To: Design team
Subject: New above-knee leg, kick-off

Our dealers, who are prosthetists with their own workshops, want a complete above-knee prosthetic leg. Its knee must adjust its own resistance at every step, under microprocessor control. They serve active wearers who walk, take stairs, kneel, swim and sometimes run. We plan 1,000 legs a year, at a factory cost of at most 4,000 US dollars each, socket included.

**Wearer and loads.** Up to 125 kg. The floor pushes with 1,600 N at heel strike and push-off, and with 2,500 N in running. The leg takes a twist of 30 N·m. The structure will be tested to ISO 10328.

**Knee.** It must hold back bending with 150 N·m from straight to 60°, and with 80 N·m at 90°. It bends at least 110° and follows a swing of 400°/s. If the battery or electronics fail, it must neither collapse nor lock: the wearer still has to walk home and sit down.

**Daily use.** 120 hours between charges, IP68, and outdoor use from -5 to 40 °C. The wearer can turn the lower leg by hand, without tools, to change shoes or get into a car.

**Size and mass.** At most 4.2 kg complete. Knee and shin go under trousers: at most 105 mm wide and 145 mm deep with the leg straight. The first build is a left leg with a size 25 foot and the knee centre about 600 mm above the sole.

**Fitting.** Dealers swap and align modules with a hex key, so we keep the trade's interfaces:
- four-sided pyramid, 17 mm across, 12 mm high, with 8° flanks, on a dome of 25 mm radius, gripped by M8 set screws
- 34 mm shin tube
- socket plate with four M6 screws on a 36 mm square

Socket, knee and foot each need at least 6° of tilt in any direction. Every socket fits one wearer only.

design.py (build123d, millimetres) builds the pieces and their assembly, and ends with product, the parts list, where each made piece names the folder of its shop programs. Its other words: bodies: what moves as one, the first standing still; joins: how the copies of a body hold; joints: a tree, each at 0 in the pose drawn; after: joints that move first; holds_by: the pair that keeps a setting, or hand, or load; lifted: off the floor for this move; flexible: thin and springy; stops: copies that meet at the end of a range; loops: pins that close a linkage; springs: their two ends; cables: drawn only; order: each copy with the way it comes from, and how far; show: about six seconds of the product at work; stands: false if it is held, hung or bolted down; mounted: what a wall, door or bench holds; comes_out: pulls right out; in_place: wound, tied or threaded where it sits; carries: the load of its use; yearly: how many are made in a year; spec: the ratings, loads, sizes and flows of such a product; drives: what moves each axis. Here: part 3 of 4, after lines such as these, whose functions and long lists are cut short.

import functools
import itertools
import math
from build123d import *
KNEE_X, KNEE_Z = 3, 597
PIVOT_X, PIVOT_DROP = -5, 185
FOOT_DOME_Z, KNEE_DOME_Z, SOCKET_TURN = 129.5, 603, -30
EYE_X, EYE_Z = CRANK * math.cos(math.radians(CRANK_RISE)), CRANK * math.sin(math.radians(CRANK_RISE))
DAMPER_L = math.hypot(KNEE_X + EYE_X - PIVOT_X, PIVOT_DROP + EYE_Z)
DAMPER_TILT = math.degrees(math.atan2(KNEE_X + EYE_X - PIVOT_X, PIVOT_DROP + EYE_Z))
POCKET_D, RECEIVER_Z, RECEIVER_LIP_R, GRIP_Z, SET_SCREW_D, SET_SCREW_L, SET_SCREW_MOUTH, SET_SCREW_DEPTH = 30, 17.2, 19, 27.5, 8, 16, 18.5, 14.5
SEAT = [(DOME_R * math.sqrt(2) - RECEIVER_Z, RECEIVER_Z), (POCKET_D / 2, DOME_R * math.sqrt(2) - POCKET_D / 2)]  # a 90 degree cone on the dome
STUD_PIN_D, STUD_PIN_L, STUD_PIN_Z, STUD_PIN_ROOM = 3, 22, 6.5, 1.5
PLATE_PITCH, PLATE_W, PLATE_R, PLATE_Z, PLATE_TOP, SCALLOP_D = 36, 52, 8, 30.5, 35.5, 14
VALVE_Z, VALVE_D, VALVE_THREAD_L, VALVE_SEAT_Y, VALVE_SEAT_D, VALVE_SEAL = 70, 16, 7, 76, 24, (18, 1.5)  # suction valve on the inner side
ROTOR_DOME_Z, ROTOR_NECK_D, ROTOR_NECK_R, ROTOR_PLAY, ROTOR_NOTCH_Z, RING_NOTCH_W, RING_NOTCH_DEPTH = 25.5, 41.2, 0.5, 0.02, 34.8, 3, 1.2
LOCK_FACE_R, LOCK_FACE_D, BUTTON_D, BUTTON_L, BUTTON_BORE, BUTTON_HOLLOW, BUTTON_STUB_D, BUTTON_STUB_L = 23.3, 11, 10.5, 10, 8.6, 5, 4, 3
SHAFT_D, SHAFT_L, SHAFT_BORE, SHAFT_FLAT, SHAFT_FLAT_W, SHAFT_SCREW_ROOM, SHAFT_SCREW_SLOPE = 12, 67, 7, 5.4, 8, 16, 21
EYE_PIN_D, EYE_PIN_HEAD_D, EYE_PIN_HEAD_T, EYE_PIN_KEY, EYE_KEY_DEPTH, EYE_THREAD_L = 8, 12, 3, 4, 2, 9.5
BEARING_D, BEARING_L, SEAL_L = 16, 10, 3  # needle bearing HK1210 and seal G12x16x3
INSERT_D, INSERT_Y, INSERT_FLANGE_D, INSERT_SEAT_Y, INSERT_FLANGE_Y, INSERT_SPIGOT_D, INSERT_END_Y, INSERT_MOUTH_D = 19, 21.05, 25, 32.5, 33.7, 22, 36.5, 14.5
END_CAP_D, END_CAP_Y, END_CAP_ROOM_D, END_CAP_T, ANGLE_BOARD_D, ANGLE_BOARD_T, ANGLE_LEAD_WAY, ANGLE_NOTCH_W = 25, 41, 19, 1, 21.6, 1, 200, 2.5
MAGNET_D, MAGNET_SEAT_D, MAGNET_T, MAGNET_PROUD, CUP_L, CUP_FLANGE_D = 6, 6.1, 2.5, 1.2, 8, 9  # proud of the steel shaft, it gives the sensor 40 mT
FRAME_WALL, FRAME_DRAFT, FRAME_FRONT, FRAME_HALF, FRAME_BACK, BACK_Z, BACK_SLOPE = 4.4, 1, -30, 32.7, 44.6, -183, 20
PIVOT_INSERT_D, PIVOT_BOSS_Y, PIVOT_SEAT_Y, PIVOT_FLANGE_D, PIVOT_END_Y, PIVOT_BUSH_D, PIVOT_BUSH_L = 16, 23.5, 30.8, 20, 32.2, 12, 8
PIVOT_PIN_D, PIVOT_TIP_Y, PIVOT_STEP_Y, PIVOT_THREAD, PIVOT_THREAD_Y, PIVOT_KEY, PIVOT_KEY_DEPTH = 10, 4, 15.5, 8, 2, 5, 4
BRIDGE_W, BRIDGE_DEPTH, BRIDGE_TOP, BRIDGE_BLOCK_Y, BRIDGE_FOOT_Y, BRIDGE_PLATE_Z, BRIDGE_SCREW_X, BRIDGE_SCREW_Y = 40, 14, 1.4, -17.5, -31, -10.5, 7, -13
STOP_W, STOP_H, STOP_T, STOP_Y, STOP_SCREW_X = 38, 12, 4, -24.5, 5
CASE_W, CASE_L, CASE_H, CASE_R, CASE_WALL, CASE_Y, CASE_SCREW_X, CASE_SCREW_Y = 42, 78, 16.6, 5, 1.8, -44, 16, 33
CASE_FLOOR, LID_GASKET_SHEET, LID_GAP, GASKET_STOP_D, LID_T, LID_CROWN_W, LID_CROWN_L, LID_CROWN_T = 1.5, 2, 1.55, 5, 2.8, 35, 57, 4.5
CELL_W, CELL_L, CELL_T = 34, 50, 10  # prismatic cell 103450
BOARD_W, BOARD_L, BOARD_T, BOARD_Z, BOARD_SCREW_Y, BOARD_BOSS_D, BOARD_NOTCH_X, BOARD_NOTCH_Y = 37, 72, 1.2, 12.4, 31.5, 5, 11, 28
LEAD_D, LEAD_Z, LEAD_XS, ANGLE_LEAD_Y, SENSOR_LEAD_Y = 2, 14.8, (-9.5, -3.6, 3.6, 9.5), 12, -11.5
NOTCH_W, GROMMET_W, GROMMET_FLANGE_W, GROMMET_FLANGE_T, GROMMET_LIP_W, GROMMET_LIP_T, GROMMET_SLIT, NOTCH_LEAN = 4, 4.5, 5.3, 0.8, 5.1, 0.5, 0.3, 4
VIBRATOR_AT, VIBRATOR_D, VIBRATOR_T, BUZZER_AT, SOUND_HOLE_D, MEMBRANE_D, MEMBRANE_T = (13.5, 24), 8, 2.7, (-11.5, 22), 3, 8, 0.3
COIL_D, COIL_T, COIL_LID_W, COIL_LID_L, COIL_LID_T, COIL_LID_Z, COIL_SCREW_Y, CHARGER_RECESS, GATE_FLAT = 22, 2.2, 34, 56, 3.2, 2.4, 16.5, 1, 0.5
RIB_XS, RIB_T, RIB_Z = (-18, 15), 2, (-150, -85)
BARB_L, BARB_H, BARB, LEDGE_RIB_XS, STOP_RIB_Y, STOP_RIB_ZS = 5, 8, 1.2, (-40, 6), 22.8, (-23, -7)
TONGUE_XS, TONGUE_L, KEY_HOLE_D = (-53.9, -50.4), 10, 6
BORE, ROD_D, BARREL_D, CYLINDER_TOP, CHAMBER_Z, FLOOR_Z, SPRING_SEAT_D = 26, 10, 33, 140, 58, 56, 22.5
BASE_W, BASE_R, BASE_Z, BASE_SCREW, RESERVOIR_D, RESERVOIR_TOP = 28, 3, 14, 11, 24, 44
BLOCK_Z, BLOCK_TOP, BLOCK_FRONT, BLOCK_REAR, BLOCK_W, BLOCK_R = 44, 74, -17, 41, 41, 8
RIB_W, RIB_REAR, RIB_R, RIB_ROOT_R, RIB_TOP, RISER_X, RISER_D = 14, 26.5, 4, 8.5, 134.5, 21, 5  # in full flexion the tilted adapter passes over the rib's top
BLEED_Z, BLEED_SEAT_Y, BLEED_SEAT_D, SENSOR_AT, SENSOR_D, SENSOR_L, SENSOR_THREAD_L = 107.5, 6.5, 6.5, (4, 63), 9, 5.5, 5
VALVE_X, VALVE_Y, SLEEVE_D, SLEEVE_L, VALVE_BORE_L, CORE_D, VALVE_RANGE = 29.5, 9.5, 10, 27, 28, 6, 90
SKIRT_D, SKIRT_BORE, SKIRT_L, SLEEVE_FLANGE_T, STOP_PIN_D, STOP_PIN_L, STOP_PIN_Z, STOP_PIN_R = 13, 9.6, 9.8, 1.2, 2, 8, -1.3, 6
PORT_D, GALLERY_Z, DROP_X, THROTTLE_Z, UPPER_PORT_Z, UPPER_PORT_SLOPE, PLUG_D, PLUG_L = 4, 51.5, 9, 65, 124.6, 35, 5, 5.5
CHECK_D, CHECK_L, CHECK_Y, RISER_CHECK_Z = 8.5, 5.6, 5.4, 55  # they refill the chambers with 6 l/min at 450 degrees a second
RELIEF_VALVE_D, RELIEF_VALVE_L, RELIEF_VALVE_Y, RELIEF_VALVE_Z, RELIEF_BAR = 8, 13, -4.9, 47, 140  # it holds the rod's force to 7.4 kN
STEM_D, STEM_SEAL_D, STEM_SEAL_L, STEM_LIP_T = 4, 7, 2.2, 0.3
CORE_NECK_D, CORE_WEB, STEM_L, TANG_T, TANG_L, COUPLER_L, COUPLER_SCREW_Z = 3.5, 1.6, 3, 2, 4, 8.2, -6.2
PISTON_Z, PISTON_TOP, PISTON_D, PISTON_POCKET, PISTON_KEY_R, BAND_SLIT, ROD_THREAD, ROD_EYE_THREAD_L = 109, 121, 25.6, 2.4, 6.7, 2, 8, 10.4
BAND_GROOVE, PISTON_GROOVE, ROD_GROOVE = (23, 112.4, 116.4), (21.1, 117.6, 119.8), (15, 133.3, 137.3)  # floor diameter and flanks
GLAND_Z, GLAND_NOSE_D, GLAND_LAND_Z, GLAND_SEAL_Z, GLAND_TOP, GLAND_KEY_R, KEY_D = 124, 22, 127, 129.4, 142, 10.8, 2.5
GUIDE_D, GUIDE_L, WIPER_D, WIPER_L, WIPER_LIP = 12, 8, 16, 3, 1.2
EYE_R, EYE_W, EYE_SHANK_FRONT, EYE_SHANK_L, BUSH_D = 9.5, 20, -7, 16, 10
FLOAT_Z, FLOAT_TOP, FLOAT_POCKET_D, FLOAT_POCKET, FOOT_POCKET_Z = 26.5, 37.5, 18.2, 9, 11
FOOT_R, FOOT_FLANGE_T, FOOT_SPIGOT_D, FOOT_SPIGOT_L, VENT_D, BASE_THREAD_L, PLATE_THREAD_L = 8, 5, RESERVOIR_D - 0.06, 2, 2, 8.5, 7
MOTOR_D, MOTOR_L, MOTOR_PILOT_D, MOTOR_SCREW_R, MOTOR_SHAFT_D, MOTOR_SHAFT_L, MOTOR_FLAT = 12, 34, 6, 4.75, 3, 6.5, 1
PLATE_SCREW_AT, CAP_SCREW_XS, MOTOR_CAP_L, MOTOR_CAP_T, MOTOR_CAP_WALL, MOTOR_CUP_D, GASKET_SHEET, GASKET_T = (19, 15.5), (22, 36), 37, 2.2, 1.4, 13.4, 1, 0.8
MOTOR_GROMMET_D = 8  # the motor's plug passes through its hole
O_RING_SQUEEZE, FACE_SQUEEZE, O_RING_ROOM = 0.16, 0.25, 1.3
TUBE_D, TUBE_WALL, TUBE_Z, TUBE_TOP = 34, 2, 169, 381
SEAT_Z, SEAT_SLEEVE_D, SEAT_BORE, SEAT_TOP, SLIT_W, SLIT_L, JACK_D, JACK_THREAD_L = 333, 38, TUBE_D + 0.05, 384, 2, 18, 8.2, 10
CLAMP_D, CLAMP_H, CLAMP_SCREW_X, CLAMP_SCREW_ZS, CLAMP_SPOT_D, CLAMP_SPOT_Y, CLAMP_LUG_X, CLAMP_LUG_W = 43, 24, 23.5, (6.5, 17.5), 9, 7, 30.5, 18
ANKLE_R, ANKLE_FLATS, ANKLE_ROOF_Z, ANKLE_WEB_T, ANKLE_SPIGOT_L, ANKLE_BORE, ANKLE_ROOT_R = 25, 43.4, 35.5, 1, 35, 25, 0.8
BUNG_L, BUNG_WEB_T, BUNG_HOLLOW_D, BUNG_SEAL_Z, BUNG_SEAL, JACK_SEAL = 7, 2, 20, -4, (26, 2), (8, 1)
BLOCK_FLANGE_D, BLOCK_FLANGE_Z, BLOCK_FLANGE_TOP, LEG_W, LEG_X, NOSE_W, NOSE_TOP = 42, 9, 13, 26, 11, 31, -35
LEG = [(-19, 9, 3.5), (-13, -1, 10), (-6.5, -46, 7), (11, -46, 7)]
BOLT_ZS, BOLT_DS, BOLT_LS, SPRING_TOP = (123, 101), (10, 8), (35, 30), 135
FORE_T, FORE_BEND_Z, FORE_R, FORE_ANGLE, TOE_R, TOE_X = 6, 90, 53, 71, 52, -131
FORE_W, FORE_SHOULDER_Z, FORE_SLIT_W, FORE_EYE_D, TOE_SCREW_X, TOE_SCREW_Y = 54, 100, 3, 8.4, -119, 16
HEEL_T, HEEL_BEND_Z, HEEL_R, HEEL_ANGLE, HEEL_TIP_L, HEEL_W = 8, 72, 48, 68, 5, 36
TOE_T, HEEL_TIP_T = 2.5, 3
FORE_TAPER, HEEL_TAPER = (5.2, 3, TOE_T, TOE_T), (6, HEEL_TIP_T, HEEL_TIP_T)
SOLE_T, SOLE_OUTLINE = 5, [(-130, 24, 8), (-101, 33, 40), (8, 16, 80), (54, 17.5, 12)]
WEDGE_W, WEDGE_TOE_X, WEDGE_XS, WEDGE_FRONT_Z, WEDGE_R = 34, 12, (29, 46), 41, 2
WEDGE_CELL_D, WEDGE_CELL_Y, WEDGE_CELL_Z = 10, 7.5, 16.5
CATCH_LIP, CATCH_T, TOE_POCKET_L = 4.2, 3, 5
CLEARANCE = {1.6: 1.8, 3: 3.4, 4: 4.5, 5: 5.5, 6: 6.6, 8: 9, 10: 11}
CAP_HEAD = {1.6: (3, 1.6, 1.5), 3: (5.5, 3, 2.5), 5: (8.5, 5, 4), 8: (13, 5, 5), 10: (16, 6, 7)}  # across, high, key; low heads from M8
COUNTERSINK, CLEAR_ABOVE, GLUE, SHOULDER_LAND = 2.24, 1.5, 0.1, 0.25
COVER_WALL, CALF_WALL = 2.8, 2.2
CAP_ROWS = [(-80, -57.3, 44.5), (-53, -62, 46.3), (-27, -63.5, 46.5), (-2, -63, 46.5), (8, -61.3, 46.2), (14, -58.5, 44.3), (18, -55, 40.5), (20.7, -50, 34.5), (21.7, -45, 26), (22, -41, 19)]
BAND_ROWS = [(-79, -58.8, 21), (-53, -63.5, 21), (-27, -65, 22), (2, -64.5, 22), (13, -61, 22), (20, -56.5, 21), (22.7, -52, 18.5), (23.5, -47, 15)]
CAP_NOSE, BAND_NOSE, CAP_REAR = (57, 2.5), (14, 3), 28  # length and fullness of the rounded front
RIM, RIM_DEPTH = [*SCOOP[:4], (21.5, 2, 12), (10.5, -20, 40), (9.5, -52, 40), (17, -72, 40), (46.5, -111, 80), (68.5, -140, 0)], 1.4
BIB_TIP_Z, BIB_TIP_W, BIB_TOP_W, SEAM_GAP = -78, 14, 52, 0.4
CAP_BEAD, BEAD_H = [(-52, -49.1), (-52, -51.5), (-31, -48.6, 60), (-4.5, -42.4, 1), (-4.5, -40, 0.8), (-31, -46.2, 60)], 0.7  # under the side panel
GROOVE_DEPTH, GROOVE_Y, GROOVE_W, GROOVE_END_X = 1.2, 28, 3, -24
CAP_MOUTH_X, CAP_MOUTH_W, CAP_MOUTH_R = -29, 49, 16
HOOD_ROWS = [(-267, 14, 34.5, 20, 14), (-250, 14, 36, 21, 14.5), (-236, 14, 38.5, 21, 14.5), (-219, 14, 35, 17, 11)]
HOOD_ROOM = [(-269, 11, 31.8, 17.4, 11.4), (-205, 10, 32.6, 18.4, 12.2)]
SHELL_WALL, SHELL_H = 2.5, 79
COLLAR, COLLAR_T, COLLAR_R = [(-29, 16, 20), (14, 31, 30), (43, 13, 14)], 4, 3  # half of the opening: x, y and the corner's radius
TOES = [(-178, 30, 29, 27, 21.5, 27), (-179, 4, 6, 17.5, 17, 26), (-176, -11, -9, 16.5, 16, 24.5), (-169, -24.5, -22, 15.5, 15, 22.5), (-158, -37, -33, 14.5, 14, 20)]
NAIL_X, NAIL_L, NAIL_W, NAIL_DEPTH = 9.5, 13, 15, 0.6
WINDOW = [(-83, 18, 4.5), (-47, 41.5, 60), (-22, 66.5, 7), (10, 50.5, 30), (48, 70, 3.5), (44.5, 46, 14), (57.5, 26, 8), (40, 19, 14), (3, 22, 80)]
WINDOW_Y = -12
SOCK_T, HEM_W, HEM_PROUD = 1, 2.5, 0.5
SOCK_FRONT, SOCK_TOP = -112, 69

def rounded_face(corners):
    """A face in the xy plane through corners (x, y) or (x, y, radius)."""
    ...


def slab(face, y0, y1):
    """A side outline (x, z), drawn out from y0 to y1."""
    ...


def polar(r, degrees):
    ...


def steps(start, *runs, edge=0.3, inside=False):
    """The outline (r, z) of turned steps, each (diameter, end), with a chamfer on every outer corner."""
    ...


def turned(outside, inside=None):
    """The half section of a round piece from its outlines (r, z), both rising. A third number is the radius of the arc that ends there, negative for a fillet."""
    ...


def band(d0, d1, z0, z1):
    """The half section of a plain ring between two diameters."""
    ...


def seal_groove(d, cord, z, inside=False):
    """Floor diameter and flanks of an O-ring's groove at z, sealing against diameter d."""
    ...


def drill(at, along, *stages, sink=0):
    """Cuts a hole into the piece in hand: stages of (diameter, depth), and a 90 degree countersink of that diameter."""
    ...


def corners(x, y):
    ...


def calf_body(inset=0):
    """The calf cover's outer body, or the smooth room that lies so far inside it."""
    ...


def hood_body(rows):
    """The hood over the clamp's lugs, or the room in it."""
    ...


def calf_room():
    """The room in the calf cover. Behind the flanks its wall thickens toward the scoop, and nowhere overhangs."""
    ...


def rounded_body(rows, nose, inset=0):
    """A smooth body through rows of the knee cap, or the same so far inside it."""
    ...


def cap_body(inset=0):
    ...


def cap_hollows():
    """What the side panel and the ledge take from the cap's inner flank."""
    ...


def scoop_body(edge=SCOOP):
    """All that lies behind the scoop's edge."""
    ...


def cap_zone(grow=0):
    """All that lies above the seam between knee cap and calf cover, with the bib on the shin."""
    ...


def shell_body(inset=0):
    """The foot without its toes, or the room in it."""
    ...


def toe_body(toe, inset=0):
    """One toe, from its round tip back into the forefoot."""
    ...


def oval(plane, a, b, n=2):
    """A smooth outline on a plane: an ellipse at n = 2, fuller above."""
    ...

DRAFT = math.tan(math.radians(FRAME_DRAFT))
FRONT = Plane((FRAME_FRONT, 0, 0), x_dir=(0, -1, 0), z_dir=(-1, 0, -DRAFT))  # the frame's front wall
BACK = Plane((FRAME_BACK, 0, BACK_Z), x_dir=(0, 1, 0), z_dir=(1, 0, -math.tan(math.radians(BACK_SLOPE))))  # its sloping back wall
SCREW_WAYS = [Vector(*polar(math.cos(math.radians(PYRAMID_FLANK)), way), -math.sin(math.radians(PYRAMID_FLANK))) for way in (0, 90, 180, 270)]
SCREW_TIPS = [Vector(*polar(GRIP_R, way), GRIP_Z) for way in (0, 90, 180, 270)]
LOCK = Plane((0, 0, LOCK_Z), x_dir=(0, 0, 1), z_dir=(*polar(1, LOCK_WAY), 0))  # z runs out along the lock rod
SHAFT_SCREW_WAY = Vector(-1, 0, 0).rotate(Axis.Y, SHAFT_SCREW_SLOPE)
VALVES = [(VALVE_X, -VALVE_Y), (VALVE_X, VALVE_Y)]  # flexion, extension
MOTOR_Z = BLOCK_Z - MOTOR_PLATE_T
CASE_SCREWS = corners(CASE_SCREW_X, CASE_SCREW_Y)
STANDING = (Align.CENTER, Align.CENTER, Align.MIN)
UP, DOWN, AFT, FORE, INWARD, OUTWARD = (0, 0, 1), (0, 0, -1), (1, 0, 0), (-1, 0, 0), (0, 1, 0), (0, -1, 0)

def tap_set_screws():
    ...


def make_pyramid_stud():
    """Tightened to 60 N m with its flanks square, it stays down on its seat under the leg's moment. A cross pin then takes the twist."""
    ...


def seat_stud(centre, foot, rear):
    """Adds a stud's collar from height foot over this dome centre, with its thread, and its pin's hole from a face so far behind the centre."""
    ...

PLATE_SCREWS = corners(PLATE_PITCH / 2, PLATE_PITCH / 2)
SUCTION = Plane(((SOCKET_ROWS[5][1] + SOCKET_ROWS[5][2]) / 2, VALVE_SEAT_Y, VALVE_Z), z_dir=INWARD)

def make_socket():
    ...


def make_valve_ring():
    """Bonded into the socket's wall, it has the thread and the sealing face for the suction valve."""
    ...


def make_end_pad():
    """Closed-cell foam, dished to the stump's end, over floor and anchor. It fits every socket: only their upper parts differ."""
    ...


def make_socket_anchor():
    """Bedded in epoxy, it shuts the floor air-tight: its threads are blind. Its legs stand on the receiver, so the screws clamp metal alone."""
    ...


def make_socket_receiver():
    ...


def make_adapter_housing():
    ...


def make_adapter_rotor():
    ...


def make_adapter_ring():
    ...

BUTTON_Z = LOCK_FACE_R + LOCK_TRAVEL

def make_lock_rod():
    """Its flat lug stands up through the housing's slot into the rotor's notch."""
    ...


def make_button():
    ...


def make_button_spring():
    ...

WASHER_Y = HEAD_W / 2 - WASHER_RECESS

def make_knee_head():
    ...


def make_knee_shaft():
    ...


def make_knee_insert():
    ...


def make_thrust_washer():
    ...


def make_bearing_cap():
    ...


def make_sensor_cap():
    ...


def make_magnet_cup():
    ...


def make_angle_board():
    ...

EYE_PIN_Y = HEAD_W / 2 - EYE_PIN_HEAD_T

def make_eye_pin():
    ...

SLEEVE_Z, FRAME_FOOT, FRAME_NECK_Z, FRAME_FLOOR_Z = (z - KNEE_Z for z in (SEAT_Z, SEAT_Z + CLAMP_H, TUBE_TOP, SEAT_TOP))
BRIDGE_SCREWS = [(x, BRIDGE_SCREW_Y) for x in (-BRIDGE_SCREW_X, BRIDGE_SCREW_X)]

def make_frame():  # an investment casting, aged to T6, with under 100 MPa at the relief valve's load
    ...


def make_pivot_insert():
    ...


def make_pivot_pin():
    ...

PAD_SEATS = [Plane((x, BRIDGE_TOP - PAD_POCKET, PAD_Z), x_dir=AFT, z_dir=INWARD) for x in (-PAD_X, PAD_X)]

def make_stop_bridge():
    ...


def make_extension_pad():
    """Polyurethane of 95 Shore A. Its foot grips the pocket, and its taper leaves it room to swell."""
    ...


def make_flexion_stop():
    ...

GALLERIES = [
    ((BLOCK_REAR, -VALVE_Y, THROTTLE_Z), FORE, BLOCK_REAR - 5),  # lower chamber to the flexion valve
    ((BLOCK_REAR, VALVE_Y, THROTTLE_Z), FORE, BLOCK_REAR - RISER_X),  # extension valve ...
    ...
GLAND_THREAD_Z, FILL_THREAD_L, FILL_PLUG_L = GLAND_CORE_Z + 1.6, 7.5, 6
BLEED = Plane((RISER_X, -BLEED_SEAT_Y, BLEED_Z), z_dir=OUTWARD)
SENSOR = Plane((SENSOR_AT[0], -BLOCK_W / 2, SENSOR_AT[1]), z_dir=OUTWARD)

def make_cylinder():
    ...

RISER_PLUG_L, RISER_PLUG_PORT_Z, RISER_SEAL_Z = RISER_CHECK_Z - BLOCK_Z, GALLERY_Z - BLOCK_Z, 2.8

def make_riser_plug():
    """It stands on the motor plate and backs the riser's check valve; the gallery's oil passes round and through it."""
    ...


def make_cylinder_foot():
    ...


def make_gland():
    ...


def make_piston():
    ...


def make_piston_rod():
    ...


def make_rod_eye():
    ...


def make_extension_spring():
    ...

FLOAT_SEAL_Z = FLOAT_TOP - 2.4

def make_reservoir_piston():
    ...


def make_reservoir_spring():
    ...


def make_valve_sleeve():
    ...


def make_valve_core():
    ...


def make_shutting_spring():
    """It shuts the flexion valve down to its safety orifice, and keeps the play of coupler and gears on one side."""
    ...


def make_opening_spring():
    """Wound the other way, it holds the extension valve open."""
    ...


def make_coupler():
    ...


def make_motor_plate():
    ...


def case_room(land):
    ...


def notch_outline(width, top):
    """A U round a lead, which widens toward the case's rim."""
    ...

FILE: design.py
def make_lead_grommet():
    """Flange and lip straddle the case's wall, and the lid's gasket presses it into its notch. The lead goes in by the slit, which the notch closes."""
    with BuildPart() as grommet:
        extrude(notch_outline(GROMMET_W, CASE_H - LEAD_Z), -CASE_WALL)
        extrude(notch_outline(GROMMET_FLANGE_W, CASE_H - LEAD_Z), GROMMET_FLANGE_T)
        extrude(Pos(0, 0, -CASE_WALL) * notch_outline(GROMMET_LIP_W, CASE_H - LEAD_Z), -GROMMET_LIP_T)
        drill((0, 0, GROMMET_FLANGE_T), DOWN, (LEAD_D, GROMMET_FLANGE_T + CASE_WALL + GROMMET_LIP_T))
        Box(GROMMET_SLIT, NOTCH_W, 4 * CASE_WALL, align=(Align.CENTER, Align.MIN, Align.CENTER), mode=Mode.SUBTRACT)
    return grommet.part


def make_case_gasket():
    with BuildPart() as gasket:
        with BuildSketch():
            RectangleRounded(CASE_W, CASE_L, CASE_R)
            add(case_room(CASE_WALL + 0.2), mode=Mode.SUBTRACT)
            with Locations(*CASE_SCREWS):
                Circle(GASKET_STOP_D / 2 + 0.1, mode=Mode.SUBTRACT)
        extrude(amount=LID_GASKET_SHEET)
    return gasket.part


def make_case_lid():
    """Its crown keeps the long sides down on the gasket, and bears the wearer when kneeling."""
    with BuildPart() as lid:
        with BuildSketch():
            RectangleRounded(CASE_W, CASE_L, CASE_R)
        extrude(amount=LID_T, taper=1)
        with BuildSketch(Plane.XY.offset(LID_T)):
            RectangleRounded(LID_CROWN_W, LID_CROWN_L, CASE_R)
        extrude(amount=LID_CROWN_T - LID_T, taper=45)
        for x, y in CASE_SCREWS:
            drill((x, y, LID_T), DOWN, (CLEARANCE[3], LID_T), sink=COUNTERSINK * 3)
        drill((*BUZZER_AT, 0), UP, (SOUND_HOLE_D, LID_CROWN_T))
    return lid.part


def board_outline():
    quarter = [(BOARD_W / 2, BOARD_NOTCH_Y), (BOARD_NOTCH_X, BOARD_NOTCH_Y, 2), (BOARD_NOTCH_X, BOARD_L / 2)]
    half = quarter + [(-p[0], *p[1:]) for p in quarter[::-1]]
    return rounded_face(half + [(-p[0], -p[1], *p[2:]) for p in half])


def make_main_board():
    with BuildPart() as board:
        extrude(board_outline(), BOARD_T)
        for y in (-BOARD_SCREW_Y, BOARD_SCREW_Y):
            drill((0, y, 0), UP, (2.7, BOARD_T))
    return board.part


def coil_lid_outline(grow=0):
    return rounded_face([(0, -COIL_LID_L / 2 - 2 * grow, 6 + grow), (COIL_LID_W / 2 + 1.2 * grow, 0, 15 + grow), (0, COIL_LID_L / 2 + 2 * grow, 6 + grow), (-COIL_LID_W / 2 - 1.2 * grow, 0, 15 + grow)])


def make_charging_lid():
    with BuildPart() as lid:
        with BuildSketch():
            add(coil_lid_outline())
            split(bisect_by=Plane.ZX.offset(coil_lid_outline().bounding_box().min.Y + GATE_FLAT))  # on this flat the gate's stub stays clear of the calf cover
        extrude(amount=COIL_LID_T, taper=1)
        drill((0, 0, COIL_LID_T), DOWN, (COIL_D + 0.8, CHARGER_RECESS))  # the charger's puck sits here, over the coil
        fillet(lid.faces().filter_by(Plane.XY).sort_by(Axis.Z)[1].edges(), 0.5)
        for y in (-COIL_SCREW_Y, COIL_SCREW_Y):
            drill((0, y, COIL_LID_T), DOWN, (CLEARANCE[3], COIL_LID_T), sink=COUNTERSINK * 3)
    return lid.part


# ======== Protector


def make_calf_cover():
    with BuildPart() as cover:
        add(calf_body())
        add(hood_body(HOOD_ROWS))
        add([calf_room(), hood_body(HOOD_ROOM)], mode=Mode.SUBTRACT)
        add([scoop_body(RIM), cap_zone(SEAM_GAP)], mode=Mode.SUBTRACT)
        add(scoop_body().cut(calf_body(RIM_DEPTH)), mode=Mode.SUBTRACT)
        for z in CLAMP_SCREW_ZS:  # the fitter's key reaches the tube's clamp from the inner side
            drill((CLAMP_SCREW_X, 0, SLEEVE_Z + z), INWARD, (KEY_HOLE_D, CLAMP_D))
        low, high = RIB_Z
        for hand in (1, -1):  # ribs that steady it on the frame
            edge = [(hand * y, z) for y, z in ((FRAME_HALF + low * DRAFT + 0.1, low), (60, low), (60, high), (FRAME_HALF + high * DRAFT + 0.1, high))]
            for x in RIB_XS:
                add(Solid.extrude(Plane.YZ.offset(x - RIB_T / 2) * rounded_face(edge), (RIB_T, 0, 0)).intersect(calf_body(CALF_WALL / 2)).solids())
        extrude(BACK * coil_lid_outline(1), COIL_LID_Z + 1.4)  # the charging lid's seat
        extrude(BACK.offset(COIL_LID_Z) * coil_lid_outline(0.3), 10, mode=Mode.SUBTRACT)
        for y, d in ((-COIL_SCREW_Y, CLEARANCE[3]), (0, COIL_D + 1), (COIL_SCREW_Y, CLEARANCE[3])):
            drill(BACK.from_local_coords((0, y, 0)), BACK.z_dir, (d, COIL_LID_Z + 1))
    return cover.part


def make_knee_cap():
    hollows = cap_hollows()
    with BuildPart() as cap:
        add([cap_body(), rounded_body(BAND_ROWS, BAND_NOSE)])
        for hand in (1, -1):
            for hollow in hollows:
                add(hollow if hand > 0 else hollow.mirror(Plane.XZ), mode=Mode.SUBTRACT)
            groove = slab(rounded_face([(-80, -90), (GROOVE_END_X, -90), (GROOVE_END_X, 40), (-80, 40)]), hand * (GROOVE_Y - GROOVE_W / 2), hand * (GROOVE_Y + GROOVE_W / 2))
            add(groove.cut(cap_body(GROOVE_DEPTH)), mode=Mode.SUBTRACT)
            add(slab(rounded_face(CAP_BEAD), hand * (GROOVE_Y + GROOVE_W), hand * 60).intersect(cap_body(-BEAD_H)).solid())
        add(cap_body(COVER_WALL), mode=Mode.SUBTRACT)
        catch, crest, under = KNEE_X + END_CAP_D / 2 - 0.2, END_CAP_Y - BARB, -END_CAP_D / 2 - 0.1
        for hand in (1, -1):  # a barb snaps behind each bearing cap, a rib lies under it, and another stands on the frame
            extrude(rounded_face([(catch, hand * crest), (catch + 0.6, hand * crest), (catch + BARB_L + 0.6, hand * (crest + 4.5)), (catch, hand * (crest + 4.5))]), BARB_H)
            ledge = slab(rounded_face([(x, z) for z, xs in ((under - RIB_T, LEDGE_RIB_XS), (under, LEDGE_RIB_XS[::-1])) for x in xs]), hand * (crest - 0.8), hand * 50)
            foot = rounded_face([(hand * STOP_RIB_Y + y, z) for y, zs in ((-0.8, STOP_RIB_ZS), (0.8, STOP_RIB_ZS[::-1])) for z in zs])
            stop = extrude(Plane.YZ.offset(FRAME_FRONT) * foot, -36, taper=-0.7, mode=Mode.PRIVATE)
            add([rib.intersect(cap_body(COVER_WALL / 2)).solid() for rib in (ledge, stop)])
        add(scoop_body(RIM), mode=Mode.SUBTRACT)
        add(scoop_body().cut(cap_body(RIM_DEPTH)), mode=Mode.SUBTRACT)
        add(cap_zone(), mode=Mode.INTERSECT)
        front, rear = TONGUE_XS  # the bib's tongue lies between the calf cover and the case's lid, so that the cap can't tip up
        root, tip = CAP_ROWS[0][1] + COVER_WALL / 2, BIB_TIP_Z - TONGUE_L
        tongue = [(root, BIB_TIP_Z + 0.5), (front, BIB_TIP_Z + 0.5), (front, tip + 3), (front + 1.2, tip), (rear, tip), (rear, BIB_TIP_Z + 3), (root - 1, BIB_TIP_Z + 7)]
        add(slab(rounded_face(tongue), 0.5 - BIB_TIP_W / 2, BIB_TIP_W / 2 - 0.5))
        with BuildSketch():
            with Locations((CAP_MOUTH_X + 50, 0)):
                RectangleRounded(100, CAP_MOUTH_W, CAP_MOUTH_R)
        extrude(amount=40, mode=Mode.SUBTRACT)
    return cap.part


# ======== Tube and ankle


def make_tube():
    with BuildPart() as tube:
        revolve(turned(*TUBE), Axis.Z)
    return tube.part


TUBE = steps(0, (TUBE_D, TUBE_TOP - TUBE_Z), edge=0.5), steps(0, (TUBE_D - 2 * TUBE_WALL, TUBE_TOP - TUBE_Z), edge=0.7, inside=True)
BUNG_GROOVE = seal_groove(TUBE_D - 2 * TUBE_WALL, BUNG_SEAL[1], BUNG_SEAL_Z)
JACK_SEAT_D, JACK_SEAT_L = JACK_SEAL[0] + 2 * JACK_SEAL[1] * O_RING_ROOM, JACK_SEAL[1] * (1 - FACE_SQUEEZE)
BUNG = steps(-BUNG_L, (TUBE_D - 2 * TUBE_WALL - 0.2, 0)), steps(-BUNG_L, (BUNG_HOLLOW_D, -BUNG_WEB_T), (JACK_SEAT_D, JACK_SEAT_L - BUNG_WEB_T), (JACK_D, 0), edge=0, inside=True)


def make_tube_bung():
    """The jack holds it under the frame's floor, and the tube slides over its O-ring: the gauges' room is shut at both ends."""
    with BuildPart() as bung:
        revolve(turned(*BUNG), Axis.Z)
        revolve(band(BUNG_GROOVE[0], TUBE_D, *BUNG_GROOVE[1:]), Axis.Z, mode=Mode.SUBTRACT)
    return bung.part


ANKLE_TOP = TUBE_Z - FOOT_DOME_Z
ANKLE_WIDEST_Z, SPIGOT_R, SPIGOT_TOP = 29.5, TUBE_D / 2 - TUBE_WALL - GLUE, ANKLE_TOP + ANKLE_SPIGOT_L
ANKLE_RECEIVER = ([(RECEIVER_LIP_R + 1.5, RECEIVER_Z), (ANKLE_R - 2.5, 19.5), (ANKLE_R, ANKLE_WIDEST_Z), (ANKLE_R - 3.5, ANKLE_WIDEST_Z + 2.5), (ANKLE_R - 3.5, ANKLE_TOP - 5), (RECEIVER_LIP_R, ANKLE_TOP),
                   (SPIGOT_R + ANKLE_ROOT_R, ANKLE_TOP), (SPIGOT_R, ANKLE_TOP + ANKLE_ROOT_R, -ANKLE_ROOT_R), (SPIGOT_R, SPIGOT_TOP - 0.6), (SPIGOT_R - 0.6, SPIGOT_TOP)],
                  [*SEAT, (POCKET_D / 2, ANKLE_ROOF_Z), (ANKLE_BORE / 2, ANKLE_ROOF_Z + (POCKET_D - ANKLE_BORE) / 2), (ANKLE_BORE / 2, SPIGOT_TOP - ANKLE_WEB_T), (0, SPIGOT_TOP - ANKLE_WEB_T), (0, SPIGOT_TOP)])


def make_ankle_receiver():
    with BuildPart() as receiver:
        revolve(turned(*ANKLE_RECEIVER), Axis.Z)
        with PolarLocations(ANKLE_FLATS / 2 + 5, 4, 45):  # flats between the four screw lugs
            Box(10, 2 * ANKLE_R, 2 * ANKLE_TOP, mode=Mode.SUBTRACT)
        tap_set_screws()
    return receiver.part


# ======== Foot


def leg_outline():
    """The foot block's leg from the side, with its root under the flange."""
    r = BLOCK_FLANGE_D / 2 + 4
    return rounded_face([(-r, BLOCK_FLANGE_TOP), (-r, BLOCK_FLANGE_Z), *LEG, (LEG_X, BLOCK_FLANGE_Z, 3.2), (r, BLOCK_FLANGE_Z), (r, BLOCK_FLANGE_TOP)])


def make_foot_block():
    with BuildPart() as block:
        add(slab(leg_outline(), -BLOCK_FLANGE_D / 2 - 1, BLOCK_FLANGE_D / 2 + 1))
        for hand in (1, -1):
            for width, low, high in ((NOSE_W, -60, BLOCK_FLANGE_Z), (LEG_W, NOSE_TOP, BLOCK_FLANGE_Z)):
                add(slab(rounded_face([(-30, low), (30, low), (30, high), (-30, high)]), hand * width / 2, hand * 30), mode=Mode.SUBTRACT)
        Cylinder(BLOCK_FLANGE_D / 2, 200, mode=Mode.INTERSECT)
        seat_stud(Vector(), BLOCK_FLANGE_TOP, LEG_X)
        for z, d in zip(BOLT_ZS, BOLT_DS):
            drill((LEG_X, 0, z - FOOT_DOME_Z), FORE, (d, 32))
    return block.part


SOLE_Z = SHELL_WALL + SOCK_T
SOLE_TOP = SOLE_Z + SOLE_T
FORE_SLOPE = 90 - FORE_ANGLE
FORE_RUN = (FORE_BEND_Z - (FORE_R + FORE_T) * math.sin(math.radians(FORE_ANGLE)) - SOLE_TOP - (TOE_R + FORE_T) * (1 - math.cos(math.radians(FORE_SLOPE)))) / math.sin(math.radians(FORE_SLOPE))
TOE_RUN = LEG_X - FORE_R + (FORE_R + FORE_T) * math.cos(math.radians(FORE_ANGLE)) - FORE_RUN * math.cos(math.radians(FORE_SLOPE)) - (TOE_R + FORE_T) * math.sin(math.radians(FORE_SLOPE)) - TOE_X
# From the top down: a straight length, or a bend (inner radius, angle; positive toward the toes)
FORE_PATH = [SPRING_TOP - FORE_BEND_Z, (FORE_R, FORE_ANGLE), FORE_RUN, (TOE_R, FORE_SLOPE), TOE_RUN]
HEEL_PATH = [SPRING_TOP - FORE_BEND_Z, FORE_BEND_Z - HEEL_BEND_Z, (HEEL_R, -HEEL_ANGLE), HEEL_TIP_L]
FORE_LEAF, HEEL_LEAF = (FORE_T, FORE_PATH, FORE_TAPER), (HEEL_T, HEEL_PATH, HEEL_TAPER)


def leaf_faces(thickness, path, taper):
    """The edges of a leaf's lower and upper face, from the side. The two leaves start downward, back to back."""
    hand = math.copysign(1, next(step[1] for step in path if isinstance(step, tuple)))
    here, heading, lower, upper = Vector(LEG_X + FORE_T, SPRING_TOP), -90, [], []
    across = lambda length, way: Vector(*polar(length, way - 90 * hand))
    for step, thick, thin in zip(path, (thickness, thickness, *taper), (thickness, *taper)):
        if isinstance(step, tuple):
            r, draw = step[0] + thickness, Edge.make_three_point_arc
            stations = [(here + across(r, heading) - across(r, heading - step[1] * share), heading - step[1] * share, share) for share in (0, 0.5, 1)]
        else:
            stations, draw = [(here, heading, 0), (here + Vector(*polar(step, heading)), heading, 1)], Edge.make_line
        lower.append(draw(*(p for p, _, _ in stations)))
        upper.append(draw(*(p + across(thick + (thin - thick) * share, way) for p, way, share in stations)))
        here, heading, _ = stations[-1]
    return lower, upper


def leaf_outline(*leaf):
    lower, upper = leaf_faces(*leaf)
    return Face(Wire([*lower, *upper, Edge.make_line(lower[0] @ 0, upper[0] @ 0), Edge.make_line(lower[-1] @ 1, upper[-1] @ 1)]))


def toe_slit():
    """The slit between the two toes, (y, z). Behind the block it widens gently, and ends round the lower bolt."""
    half = [(FORE_SLIT_W / 2, -SPRING_TOP), (FORE_SLIT_W / 2, FORE_BEND_Z, 10), (FORE_EYE_D / 2, BOLT_ZS[1] - 1.5, 10), (FORE_EYE_D / 2, BOLT_ZS[1] + FORE_EYE_D / 2, FORE_EYE_D / 2)]
    return rounded_face(half + [(-y, *rest) for y, *rest in half[::-1]])


def fore_shoulder(hand):
    """What is cut from one side of the leaf's top, (y, z), where the bolts have taken over its moment."""
    return [(hand * y / 2, z) for y, z in ((FORE_W, FORE_SHOULDER_Z), (HEEL_W, BOLT_ZS[0]), (HEEL_W, SPRING_TOP), (FORE_W, SPRING_TOP))]


def make_forefoot_spring():
    """Two tapered toes, with 660 MPa at push-off: the leaf gives 15 mm at the ball of the foot and 26 at its tip. It bends below the block; its holes lie in the clamp."""
    with BuildPart() as spring:
        add(slab(leaf_outline(*FORE_LEAF), -FORE_W / 2, FORE_W / 2))
        extrude(Plane.YZ * toe_slit(), 1 - TOE_X, both=True, mode=Mode.SUBTRACT)
        extrude([Plane.YZ.offset(LEG_X) * rounded_face(fore_shoulder(hand)) for hand in (1, -1)], FORE_T, mode=Mode.SUBTRACT)
        drill((LEG_X, 0, BOLT_ZS[0]), AFT, (CLEARANCE[BOLT_DS[0]], FORE_T))
        for y in (-TOE_SCREW_Y, TOE_SCREW_Y):
            drill((TOE_SCREW_X, y, SOLE_TOP), UP, (CLEARANCE[4], TOE_T + 1))
    return spring.part


def make_heel_spring():
    with BuildPart() as spring:
        add(slab(leaf_outline(*HEEL_LEAF), -HEEL_W / 2, HEEL_W / 2))
        for z, d in zip(BOLT_ZS, BOLT_DS):
            drill((LEG_X + FORE_T, 0, z), AFT, (CLEARANCE[d], HEEL_T))
    return spring.part


def sole_outline(grow=0):
    half = [(x + grow * ((k == len(SOLE_OUTLINE) - 1) - (k == 0)), y + grow, r + grow) for k, (x, y, r) in enumerate(SOLE_OUTLINE)]
    return rounded_face([(x, -y, r) for x, y, r in half] + half[::-1])


def make_base_spring():  # it bears the wearer on a stair's edge
    with BuildPart() as spring:
        extrude(sole_outline(), SOLE_T)
        for y in (-TOE_SCREW_Y, TOE_SCREW_Y):
            drill((TOE_SCREW_X, y, 0), UP, (CLEARANCE[4], SOLE_T), sink=COUNTERSINK * 4)
    return spring.part


def make_heel_wedge():
    """Its two cells close under the heel spring at heel strike: it gives 10 mm, softly at first. As the wearer rolls forward, that spring lifts off it."""
    front, rear = WEDGE_XS
    with BuildPart() as wedge:
        with BuildSketch(Plane.XZ) as side:
            add(rounded_face([(WEDGE_TOE_X, SOLE_TOP), (rear, SOLE_TOP), (rear, WEDGE_FRONT_Z), (front, WEDGE_FRONT_Z)]))
            with Locations((LEG_X + FORE_T + HEEL_T + HEEL_R, HEEL_BEND_Z)):
                Circle(HEEL_R + HEEL_T, mode=Mode.SUBTRACT)
            fillet(side.vertices(), WEDGE_R)
        extrude(amount=WEDGE_W / 2, both=True)
        for y in (-WEDGE_CELL_Y, WEDGE_CELL_Y):
            drill((rear, y, WEDGE_CELL_Z), FORE, (WEDGE_CELL_D, rear - WEDGE_TOE_X))
    return wedge.part


def heel_step(grow=0):
    """The room that the shell's heel catch takes."""
    x, z = SOLE_OUTLINE[-1][0] - CATCH_LIP - grow, SOLE_TOP + 0.1 + CATCH_T + grow
    return slab(rounded_face([(x, SHELL_WALL - 0.5), (x + HEEL_W, SHELL_WALL - 0.5), (x + HEEL_W, z), (x, z, 1 + grow)]), -HEEL_W, HEEL_W)


def shell_catches():
    """A lip over the base spring's heel and a pocket for the toe, which hold the shell on the springs."""
    floor, toe_top, wall = SHELL_WALL - 0.5, SOLE_TOP + TOE_T + 0.1, SHELL_WALL + 0.1
    with BuildPart() as heel:
        add(heel_step())
        extrude(Pos(0, 0, SOLE_Z) * sole_outline(0.1), SOLE_T + 0.1, mode=Mode.SUBTRACT)
    with BuildPart() as toe:
        with Locations((TOE_X - wall, 0, floor)):
            Box(TOE_POCKET_L + wall, FORE_W + 2 * wall, toe_top + SHELL_WALL - floor, align=(Align.MIN, Align.CENTER, Align.MIN))
        with Locations((TOE_X - 0.1, 0, SOLE_Z)):
            Box(2 * TOE_POCKET_L, FORE_W + 0.2, toe_top - SOLE_Z, align=(Align.MIN, Align.CENTER, Align.MIN), mode=Mode.SUBTRACT)
    return [catch.part.intersect(shell_body(SHELL_WALL / 2)).solid() for catch in (heel, toe)]


def collar_outline():
    return rounded_face([(x, -y, r) for x, y, r in COLLAR] + COLLAR[::-1])


def make_foot_shell():
    catches = shell_catches()
    with BuildPart() as shell:
        big = TOES[0]
        nail = Solid.extrude(Face(oval(Plane((big[0] + NAIL_X, big[1], big[4] / 2 + 4)), NAIL_L / 2, NAIL_W / 2, 2.6)), (0, 0, 20))
        add(shell_body())
        fillet(shell.faces().sort_by(Axis.Z)[-1].edges(), COLLAR_R)
        add([toe_body(big).cut(nail.cut(toe_body(big, NAIL_DEPTH))), *(toe_body(toe) for toe in TOES[1:])], clean=False)
        add(shell_body(SHELL_WALL), mode=Mode.SUBTRACT, clean=False)
        add(catches, clean=False)
        extrude(Pos(0, 0, SHELL_H) * collar_outline(), -COLLAR_T - 1, mode=Mode.SUBTRACT, clean=False)
        add(slab(rounded_face(WINDOW), -60, WINDOW_Y), mode=Mode.SUBTRACT, clean=False)
    return shell.part


def hem_outline():
    """The side opening inside the sock's hem."""
    return Face(rounded_face(WINDOW).outer_wire().offset_2d(-HEM_W))


def make_foot_sock():  # moulded
    """It keeps the springs from chafing the shell."""
    hem = slab(rounded_face(WINDOW), -60, WINDOW_Y).intersect(shell_body(-HEM_PROUD)).solid()
    with BuildPart() as sock:
        add([shell_body(SHELL_WALL).cut(heel_step()), hem], clean=False)
        add(shell_body(SOLE_Z).cut(heel_step(SOCK_T)), mode=Mode.SUBTRACT, clean=False)
        add(slab(hem_outline(), -60, WINDOW_Y), mode=Mode.SUBTRACT, clean=False)
        add(slab(rounded_face([(SOCK_FRONT, 0), (-SOCK_FRONT, 0), (-SOCK_FRONT, SOCK_TOP), (SOCK_FRONT, SOCK_TOP)]), -60, 60), mode=Mode.INTERSECT, clean=False)
        with Locations((SOLE_OUTLINE[-1][0] - CATCH_LIP, 0)):  # the base spring's heel passes into the shell's catch
            slot = Box(4 * SOCK_T, HEEL_W, SOLE_TOP + 0.1, align=STANDING, mode=Mode.PRIVATE)
        add(slot, mode=Mode.SUBTRACT, clean=False)
    return sock.part


# ======== Bought parts


def round_part(outside, inside=None):
    with BuildPart() as part:
        revolve(turned(outside, inside), Axis.Z)
    return part.part


def bush(bore, outside, length):
    return round_part(steps(0, (outside, length), edge=0.2), [(bore / 2, 0), (bore / 2, length)])


def keyed(outline, key, depth):
    """A screw with a hexagon socket in its top."""
    with BuildPart() as screw:
        revolve(turned(outline), Axis.Z)
        with BuildSketch(Plane.XY.offset(outline[-1][1])):
            RegularPolygon(key / 2, 6, major_radius=False)
        extrude(amount=-depth, mode=Mode.SUBTRACT)
    return screw.part


def shank(d, length):
    tip = min(0.12 * d, 0.6)
    return [(d / 2 - tip, -length), (d / 2, tip - length)]


def cap_screw(d, length):
    head, high, key = CAP_HEAD[d]
    return keyed([*shank(d, length), (d / 2, 0), (head / 2, 0), (head / 2, 0.9 * high), (0.45 * head, high)], key, 0.55 * high)


def countersunk_screw(d, length):
    return keyed([*shank(d, length), (d / 2, -0.62 * d), (COUNTERSINK * d / 2, 0)], {3: 2, 4: 2.5, 5: 3, 6: 4}[d], 0.44 * d)


def set_screw(d, length):
    return keyed([*shank(d, length), (d / 2, 0)], d / 2, 0.6 * d)


def o_ring(bore, cord):
    with BuildPart() as seal:
        Torus((bore + cord) / 2, cord / 2)
    return seal.part


def make_eye_screw():
    return keyed([*shank(5, 8), (2.5, 0), (4.75, 0), (4.75, 0.4), (1.9, 2.75, 5)], 3, 1.6)


def make_board_screw():
    return round_part([(0.2, -6.5), (1.1, -4.7), (1.1, 0), (2.1, 0), (2.1, 1), (1.4, 1.8)])


def nut(d, across, high, collar=0):
    with BuildPart() as part:
        with BuildSketch():
            RegularPolygon(across / 2, 6, major_radius=False)
        extrude(amount=high)
        if collar:
            revolve(band(0, across - 0.4, high, high + collar), Axis.Z)
        drill((0, 0, 0), UP, (d, high + collar))
    return part.part


def make_gearmotor():
    with BuildPart() as motor:
        revolve(turned(steps(-MOTOR_L, (MOTOR_D - 1, -MOTOR_L + 5), (MOTOR_D, 0), (MOTOR_PILOT_D, 1)),
                       [(0, -MOTOR_L), (0, -MOTOR_SHAFT_L), (MOTOR_SHAFT_D / 2 + 0.02, -MOTOR_SHAFT_L), (MOTOR_SHAFT_D / 2 + 0.02, 1)]), Axis.Z)
        for x in (-MOTOR_SCREW_R, MOTOR_SCREW_R):
            drill((x, 0, 0), DOWN, (1.6, 3.5))
    return motor.part


def make_gearmotor_shaft():
    with BuildPart() as shaft:
        revolve(turned(steps(0.05 - MOTOR_SHAFT_L, (MOTOR_SHAFT_D - 0.02, MOTOR_SHAFT_L), edge=0.2)), Axis.Z)
        with Locations((MOTOR_FLAT, 0, 2)):
            Box(MOTOR_SHAFT_D, MOTOR_SHAFT_D, MOTOR_SHAFT_L, align=(Align.MIN, Align.CENTER, Align.MIN), mode=Mode.SUBTRACT)
    return shaft.part


def make_cell():
    with BuildPart() as cell:
        Box(CELL_W, CELL_L, CELL_T, align=STANDING)
        fillet(cell.edges().filter_by(Axis.Y), 2)
    return cell.part


def insert_valve(d, length):
    """A check or relief valve: shut, as it is at rest."""
    return round_part(steps(0, (d + 0.03, length), edge=0.6), [(2.5, 0), (2.5, 1.5), (0, 1.5), (0, length - 1.5), (2.5, length - 1.5), (2.5, length)])


def make_fill_plug():
    return keyed([*shank(6, FILL_PLUG_L), (3, 0), *steps(0, (8, 2.5))[1:]], 3, 3)


def make_bleed_screw():
    return keyed([*shank(3, 4), (1.5, 0), (2.85, 0), (2.85, 0.4), (1.3, 1.65, 3)], 2, 1)


def make_damper_sensor():
    return round_part(steps(-SENSOR_THREAD_L, (5, 0), (SENSOR_D, SENSOR_L)))


def make_guide_band():
    """It springs into its groove by its slit."""
    with BuildPart() as strip:
        add(bush(BAND_GROOVE[0], BORE - 0.04, BAND_GROOVE[2] - BAND_GROOVE[1] - 0.1))
        Box(BORE, BAND_SLIT, BORE, align=(Align.MIN, Align.CENTER, Align.CENTER), mode=Mode.SUBTRACT)
    return strip.part


def make_wiper():
    return round_part([*steps(0, (WIPER_D + 0.04, WIPER_L), edge=0.2)[:-1], (WIPER_D / 2 - 0.2, WIPER_L), (ROD_D / 2 + 0.8, WIPER_L + WIPER_LIP)], [(ROD_D / 2 - 0.3, z) for z in (0, WIPER_L + WIPER_LIP)])

def make_stem_seal():
    """A U that opens toward the oil."""
    with BuildPart() as seal:
        revolve(turned(steps(0, (STEM_SEAL_D + 0.04, STEM_SEAL_L), edge=0), [(STEM_D / 2 + 0.05, 0), (STEM_D / 2 - 0.05, STEM_SEAL_L)]), Axis.Z)
        revolve(band(STEM_D + 2 * STEM_LIP_T, STEM_SEAL_D - 2 * STEM_LIP_T, 2 * STEM_LIP_T, STEM_SEAL_L), Axis.Z, mode=Mode.SUBTRACT)  # its spring is left out
    return seal.part


def make_motor_grommet():
    return round_part(steps(-0.8, (MOTOR_GROMMET_D + 2, 0), (MOTOR_GROMMET_D + 0.7, MOTOR_CAP_WALL), (MOTOR_GROMMET_D + 2, MOTOR_CAP_WALL + 0.8), edge=0.2), [(LEAD_D / 2, z) for z in (-0.8, MOTOR_CAP_WALL + 0.8)])


def make_tube_jack():
    return round_part(steps(-10, (8, -2), (12, 0), (8, JACK_THREAD_L)))


def make_tube_plug():
    return round_part(steps(-32, (6, -24), (11.5, -3)), [(0, -32), (0, -10), (4, -10), (4, -3)])


VALVE_GROOVE_DEPTH = VALVE_SEAL[1] * (1 - FACE_SQUEEZE)


def make_suction_valve():
    bore, cord = VALVE_SEAL
    with BuildPart() as valve:
        revolve(turned(steps(-VALVE_THREAD_L, (VALVE_D, 0), (VALVE_SEAT_D, 3), (VALVE_D - 4, 6))), Axis.Z)
        revolve(band(bore, bore + 2 * cord * O_RING_ROOM, 0, VALVE_GROOVE_DEPTH), Axis.Z, mode=Mode.SUBTRACT)
    return valve.part


# ======== Assembly

SHANK = Pos(0, 0, KNEE_Z)
KNEE = Pos(KNEE_X, 0, KNEE_Z)
EYE = Pos(KNEE_X + EYE_X, 0, KNEE_Z + EYE_Z)
PIVOT = Pos(PIVOT_X, 0, KNEE_Z - PIVOT_DROP)
DAMPER = PIVOT * Rot(0, DAMPER_TILT, 0)
WALL = SHANK * FRONT.location
CASE = WALL * Pos(0, CASE_Y, 0)
CALF = SHANK * BACK.location
ADAPTER = Pos(0, 0, KNEE_DOME_Z)
THIGH = Pos(0, 0, KNEE_DOME_Z + ROTOR_DOME_Z) * Rot(0, 0, SOCKET_TURN)
SOCKET = Pos(0, 0, KNEE_DOME_Z + ROTOR_DOME_Z + PLATE_TOP)
ANKLE = Pos(0, 0, FOOT_DOME_Z)
LOCKING = ADAPTER * LOCK.location
INNER, OUTER, FLIP = Rot(-90, 0, 0), Rot(90, 0, 0), Rot(180, 0, 0)  # a piece's z to the inner side, to the outer side, downward
SIDES, STUDS = (OUTER, INNER), (ADAPTER, ANKLE)
SET_SCREWS = [receiver * Plane(tip + way * SET_SCREW_L, z_dir=way).location for receiver in (THIGH, ADAPTER, ANKLE) for tip, way in zip(SCREW_TIPS, SCREW_WAYS)]
MOTORS = [DAMPER * Pos(x, y, MOTOR_Z) for x, y in VALVES]
SLEEVES = [DAMPER * Pos(x, y, BLOCK_Z) for x, y in VALVES]
CORES = [SLEEVES[0] * Rot(0, 0, -VALVE_RANGE), SLEEVES[1]]  # at rest the flexion valve is shut and the extension valve open
COUPLERS = [place * Pos(0, 0, -STEM_L - 0.05) for place in CORES]
PLUGS = [DAMPER * Plane(mouth, z_dir=way).location for mouth, way, _ in GALLERIES]
SHAFT_SCREW = KNEE * Plane(SHAFT_SCREW_WAY * (SHAFT_FLAT + 10), z_dir=SHAFT_SCREW_WAY).location
BOLT_X, BOLT_WASHERS = LEG_X + FORE_T + HEEL_T, ((10.5, 20, 2), (8.4, 16, 1.6))
LID_Z, GAUGE_R, JACK_Z = CASE_H + LID_GAP, TUBE_D / 2 - TUBE_WALL - 0.03, TUBE_TOP - BUNG_WEB_T

if __name__ == "__main__":
    knee_insert, pivot_insert, pivot_pin, sleeve, core, coupler = make_knee_insert(), make_pivot_insert(), make_pivot_pin(), make_valve_sleeve(), make_valve_core(), make_coupler()
    washer, pad, motor, motor_shaft, check_valve, grommet, board_screw = make_thrust_washer(), make_extension_pad(), make_gearmotor(), make_gearmotor_shaft(), insert_valve(CHECK_D, CHECK_L), make_lead_grommet(), make_board_screw()
    grub, socket_screw, bridge_screw, lid_screw, case_screw, plate_screw, toe_screw = set_screw(SET_SCREW_D, SET_SCREW_L), countersunk_screw(6, 12), countersunk_screw(5, 12), countersunk_screw(3, 10), countersunk_screw(3, 25), countersunk_screw(3, 20), countersunk_screw(4, 14)
    clamp_screw, base_screw, motor_screw, cup_screw, coupler_screw, stop_screw = cap_screw(5, 16), cap_screw(3, 12), cap_screw(1.6, 5), cap_screw(3, 10), set_screw(2, 2), countersunk_screw(3, 8)
    bearing, lip_seal, pivot_bush = bush(SHAFT_D, BEARING_D, BEARING_L), bush(SHAFT_D - 0.2, BEARING_D, SEAL_L), bush(PIVOT_PIN_D, PIVOT_BUSH_D + 0.03, PIVOT_BUSH_L)
    plug, stem_seal, stop_pin, motor_grommet, toe_nut = round_part(steps(0, (PLUG_D + 0.03, PLUG_L))), make_stem_seal(), round_part(steps(0, (STOP_PIN_D, STOP_PIN_L), edge=0.2)), make_motor_grommet(), nut(4, 7, 3.2, 1.8)
    stud, stud_pin = make_pyramid_stud(), round_part(steps(0, (STUD_PIN_D, STUD_PIN_L)))
    assembly = Compound(children=[
        SOCKET * make_socket(),  # Socket-1
        SOCKET * SUCTION.location * make_valve_ring(),  # Valve ring-1
        SOCKET * SUCTION.location * make_suction_valve(),  # Suction valve-1
        SOCKET * SUCTION.offset(VALVE_GROOVE_DEPTH / 2).location * o_ring(*VALVE_SEAL),  # Valve seal-1
        THIGH * Pos(0, 0, PLATE_TOP) * make_socket_anchor(),  # Socket anchor-1
        SOCKET * make_end_pad(),  # End pad-1
        THIGH * make_socket_receiver(),  # Socket receiver-1
        *[THIGH * Pos(x, y, PLATE_Z) * FLIP * socket_screw for x, y in PLATE_SCREWS],  # Socket screw
        *[place * grub for place in SET_SCREWS],  # Set screw
        ADAPTER * make_adapter_housing(),  # Adapter housing-1
        ADAPTER * Rot(0, 0, SOCKET_TURN) * make_adapter_rotor(),  # Adapter rotor-1
        ADAPTER * make_adapter_ring(),  # Adapter ring-1
        LOCKING * make_lock_rod(),  # Lock rod-1
        LOCKING * Pos(0, 0, BUTTON_Z) * make_button(),  # Button-1
        LOCKING * Pos(0, 0, LOCK_FACE_R) * make_button_spring(),  # Button spring-1
        *[place * stud for place in STUDS],  # Pyramid stud
        *[place * Pos(-STUD_PIN_L / 2, 0, STUD_PIN_Z) * Rot(0, 90, 0) * stud_pin for place in STUDS],  # Stud pin
        KNEE * make_knee_head(),  # Knee head-1
        KNEE * Plane((0, 0, 0), x_dir=SHAFT_SCREW_WAY, z_dir=INWARD).location * make_knee_shaft(),  # Knee shaft-1
        SHAFT_SCREW * set_screw(5, 10),  # Shaft screw-1
        KNEE * INNER * Pos(0, 0, SHAFT_L / 2 + MAGNET_PROUD - CUP_L) * make_magnet_cup(),  # Magnet cup-1
        KNEE * INNER * Pos(0, 0, SHAFT_L / 2 + MAGNET_PROUD - MAGNET_T) * round_part(steps(0, (MAGNET_D, MAGNET_T), edge=0.2)),  # Magnet-1
        EYE * OUTER * make_eye_pin(),  # Eye pin-1
        EYE * INNER * Pos(0, 0, EYE_PIN_Y) * make_eye_screw(),  # Eye screw-1
        SHANK * make_frame(),  # Frame-1
        *[KNEE * side * knee_insert for side in SIDES],  # Knee insert
        *[KNEE * side * Pos(0, 0, INSERT_Y + SEAL_L) * bearing for side in SIDES],  # Needle bearing
        *[KNEE * side * Pos(0, 0, INSERT_Y) * lip_seal for side in SIDES],  # Shaft seal
        *[KNEE * side * Pos(0, 0, WASHER_Y) * washer for side in SIDES],  # Thrust washer
        KNEE * OUTER * make_bearing_cap(),  # Bearing cap-1
        KNEE * INNER * Rot(0, 0, 360 - ANGLE_LEAD_WAY) * make_sensor_cap(),  # Sensor cap-1
        KNEE * OUTER * Pos(0, 0, -INSERT_END_Y - ANGLE_BOARD_T) * Rot(0, 0, ANGLE_LEAD_WAY) * make_angle_board(),  # Angle board-1
        *[PIVOT * side * pivot_insert for side in SIDES],  # Pivot insert
        *[PIVOT * side * pivot_pin for side in SIDES],  # Pivot pin
        WALL * make_stop_bridge(),  # Stop bridge-1
        *[WALL * Pos(x, y, 0) * bridge_screw for x, y in BRIDGE_SCREWS],  # Bridge screw
        *[WALL * seat.location * pad for seat in PAD_SEATS],  # Extension pad
        WALL * Pos(0, STOP_Y, BRIDGE_PLATE_Z) * FLIP * make_flexion_stop(),  # Flexion stop-1
        *[WALL * Pos(x, STOP_Y, BRIDGE_PLATE_Z - STOP_T) * FLIP * stop_screw for x in (-STOP_SCREW_X, STOP_SCREW_X)],  # Stop screw
        DAMPER * make_cylinder(),  # Cylinder-1
        DAMPER * make_cylinder_foot(),  # Cylinder foot-1
        *[DAMPER * Pos(x, y, BASE_Z - FOOT_FLANGE_T) * FLIP * base_screw for x, y in corners(BASE_SCREW, BASE_SCREW)],  # Base screw
        *[PIVOT * side * Pos(0, 0, PIVOT_END_Y - 0.4 - PIVOT_BUSH_L) * pivot_bush for side in SIDES],  # Pivot bush
        DAMPER * make_gland(),  # Gland-1
        DAMPER * Pos(0, 0, GLAND_Z) * bush(ROD_D, GUIDE_D + 0.03, GUIDE_L),  # Guide bush-1
        DAMPER * Pos(0, 0, ROD_GROOVE[2] - 3.6) * bush(ROD_D - 0.6, ROD_GROOVE[0] + 0.2, 3.6),  # Rod seal-1
        DAMPER * Pos(0, 0, GLAND_TOP - WIPER_L) * make_wiper(),  # Wiper-1
        DAMPER * Pos(0, 0, GLAND_SEAL_Z) * o_ring(23, 2),  # Gland seal-1
        DAMPER * make_piston(),  # Piston-1
        DAMPER * Pos(0, 0, PISTON_GROOVE[1] + 0.1) * bush(PISTON_GROOVE[0], BORE + 0.7, 2),  # Piston seal-1
        DAMPER * Pos(0, 0, BAND_GROOVE[1] + 0.05) * make_guide_band(),  # Guide band-1
        DAMPER * make_piston_rod(),  # Piston rod-1
        DAMPER * Pos(0, 0, DAMPER_L) * make_rod_eye(),  # Rod eye-1
        EYE * INNER * Pos(0, 0, -EYE_W / 2) * bush(EYE_PIN_D, BUSH_D + 0.03, EYE_W),  # Eye bush-1
        DAMPER * Pos(0, 0, FLOOR_Z) * make_extension_spring(),  # Extension spring-1
        DAMPER * make_reservoir_piston(),  # Reservoir piston-1
        DAMPER * Pos(0, 0, FLOAT_SEAL_Z) * o_ring(21, 1.5),  # Reservoir seal-1
        DAMPER * Pos(0, 0, FOOT_POCKET_Z) * make_reservoir_spring(),  # Reservoir spring-1
        *[DAMPER * Pos(*place) * check_valve for place in ((0, CHECK_Y, FLOOR_Z - CHECK_L), (RISER_X, 0, RISER_CHECK_Z))],  # Check valve
        DAMPER * Pos(0, RELIEF_VALVE_Y, RELIEF_VALVE_Z) * insert_valve(RELIEF_VALVE_D, RELIEF_VALVE_L),  # Relief valve-1
        *[place * plug for place in PLUGS],  # Gallery plug
        DAMPER * Pos(RISER_X, 0, BLOCK_Z) * make_riser_plug(),  # Riser plug-1
        DAMPER * Pos(RISER_X, 0, BLOCK_Z + RISER_SEAL_Z) * o_ring(6.5, 1),  # Riser seal-1
        DAMPER * Pos(RISER_X, 0, RIB_TOP) * make_fill_plug(),  # Fill plug-1
        DAMPER * BLEED.location * make_bleed_screw(),  # Bleed screw-1
        DAMPER * SENSOR.location * make_damper_sensor(),  # Damper sensor-1
        *[place * sleeve for place in SLEEVES],  # Valve sleeve
        *[place * core for place in CORES],  # Valve core
        *[place * Pos(0, STOP_PIN_R, STOP_PIN_Z) * OUTER * stop_pin for place in CORES],  # Stop pin
        SLEEVES[0] * make_shutting_spring(),  # Shutting spring-1
        SLEEVES[1] * make_opening_spring(),  # Opening spring-1
        *[place * stem_seal for place in SLEEVES],  # Stem seal
        *[place * coupler for place in COUPLERS],  # Coupler
        *[place * Pos(MOTOR_FLAT + 2, 0, COUPLER_SCREW_Z) * Rot(0, 90, 0) * coupler_screw for place in COUPLERS],  # Coupler screw
        DAMPER * Pos(0, 0, MOTOR_Z) * make_motor_plate(),  # Motor plate-1
        *[DAMPER * Pos(PLATE_SCREW_AT[0], hand * PLATE_SCREW_AT[1], MOTOR_Z) * FLIP * plate_screw for hand in (-1, 1)],  # Plate screw
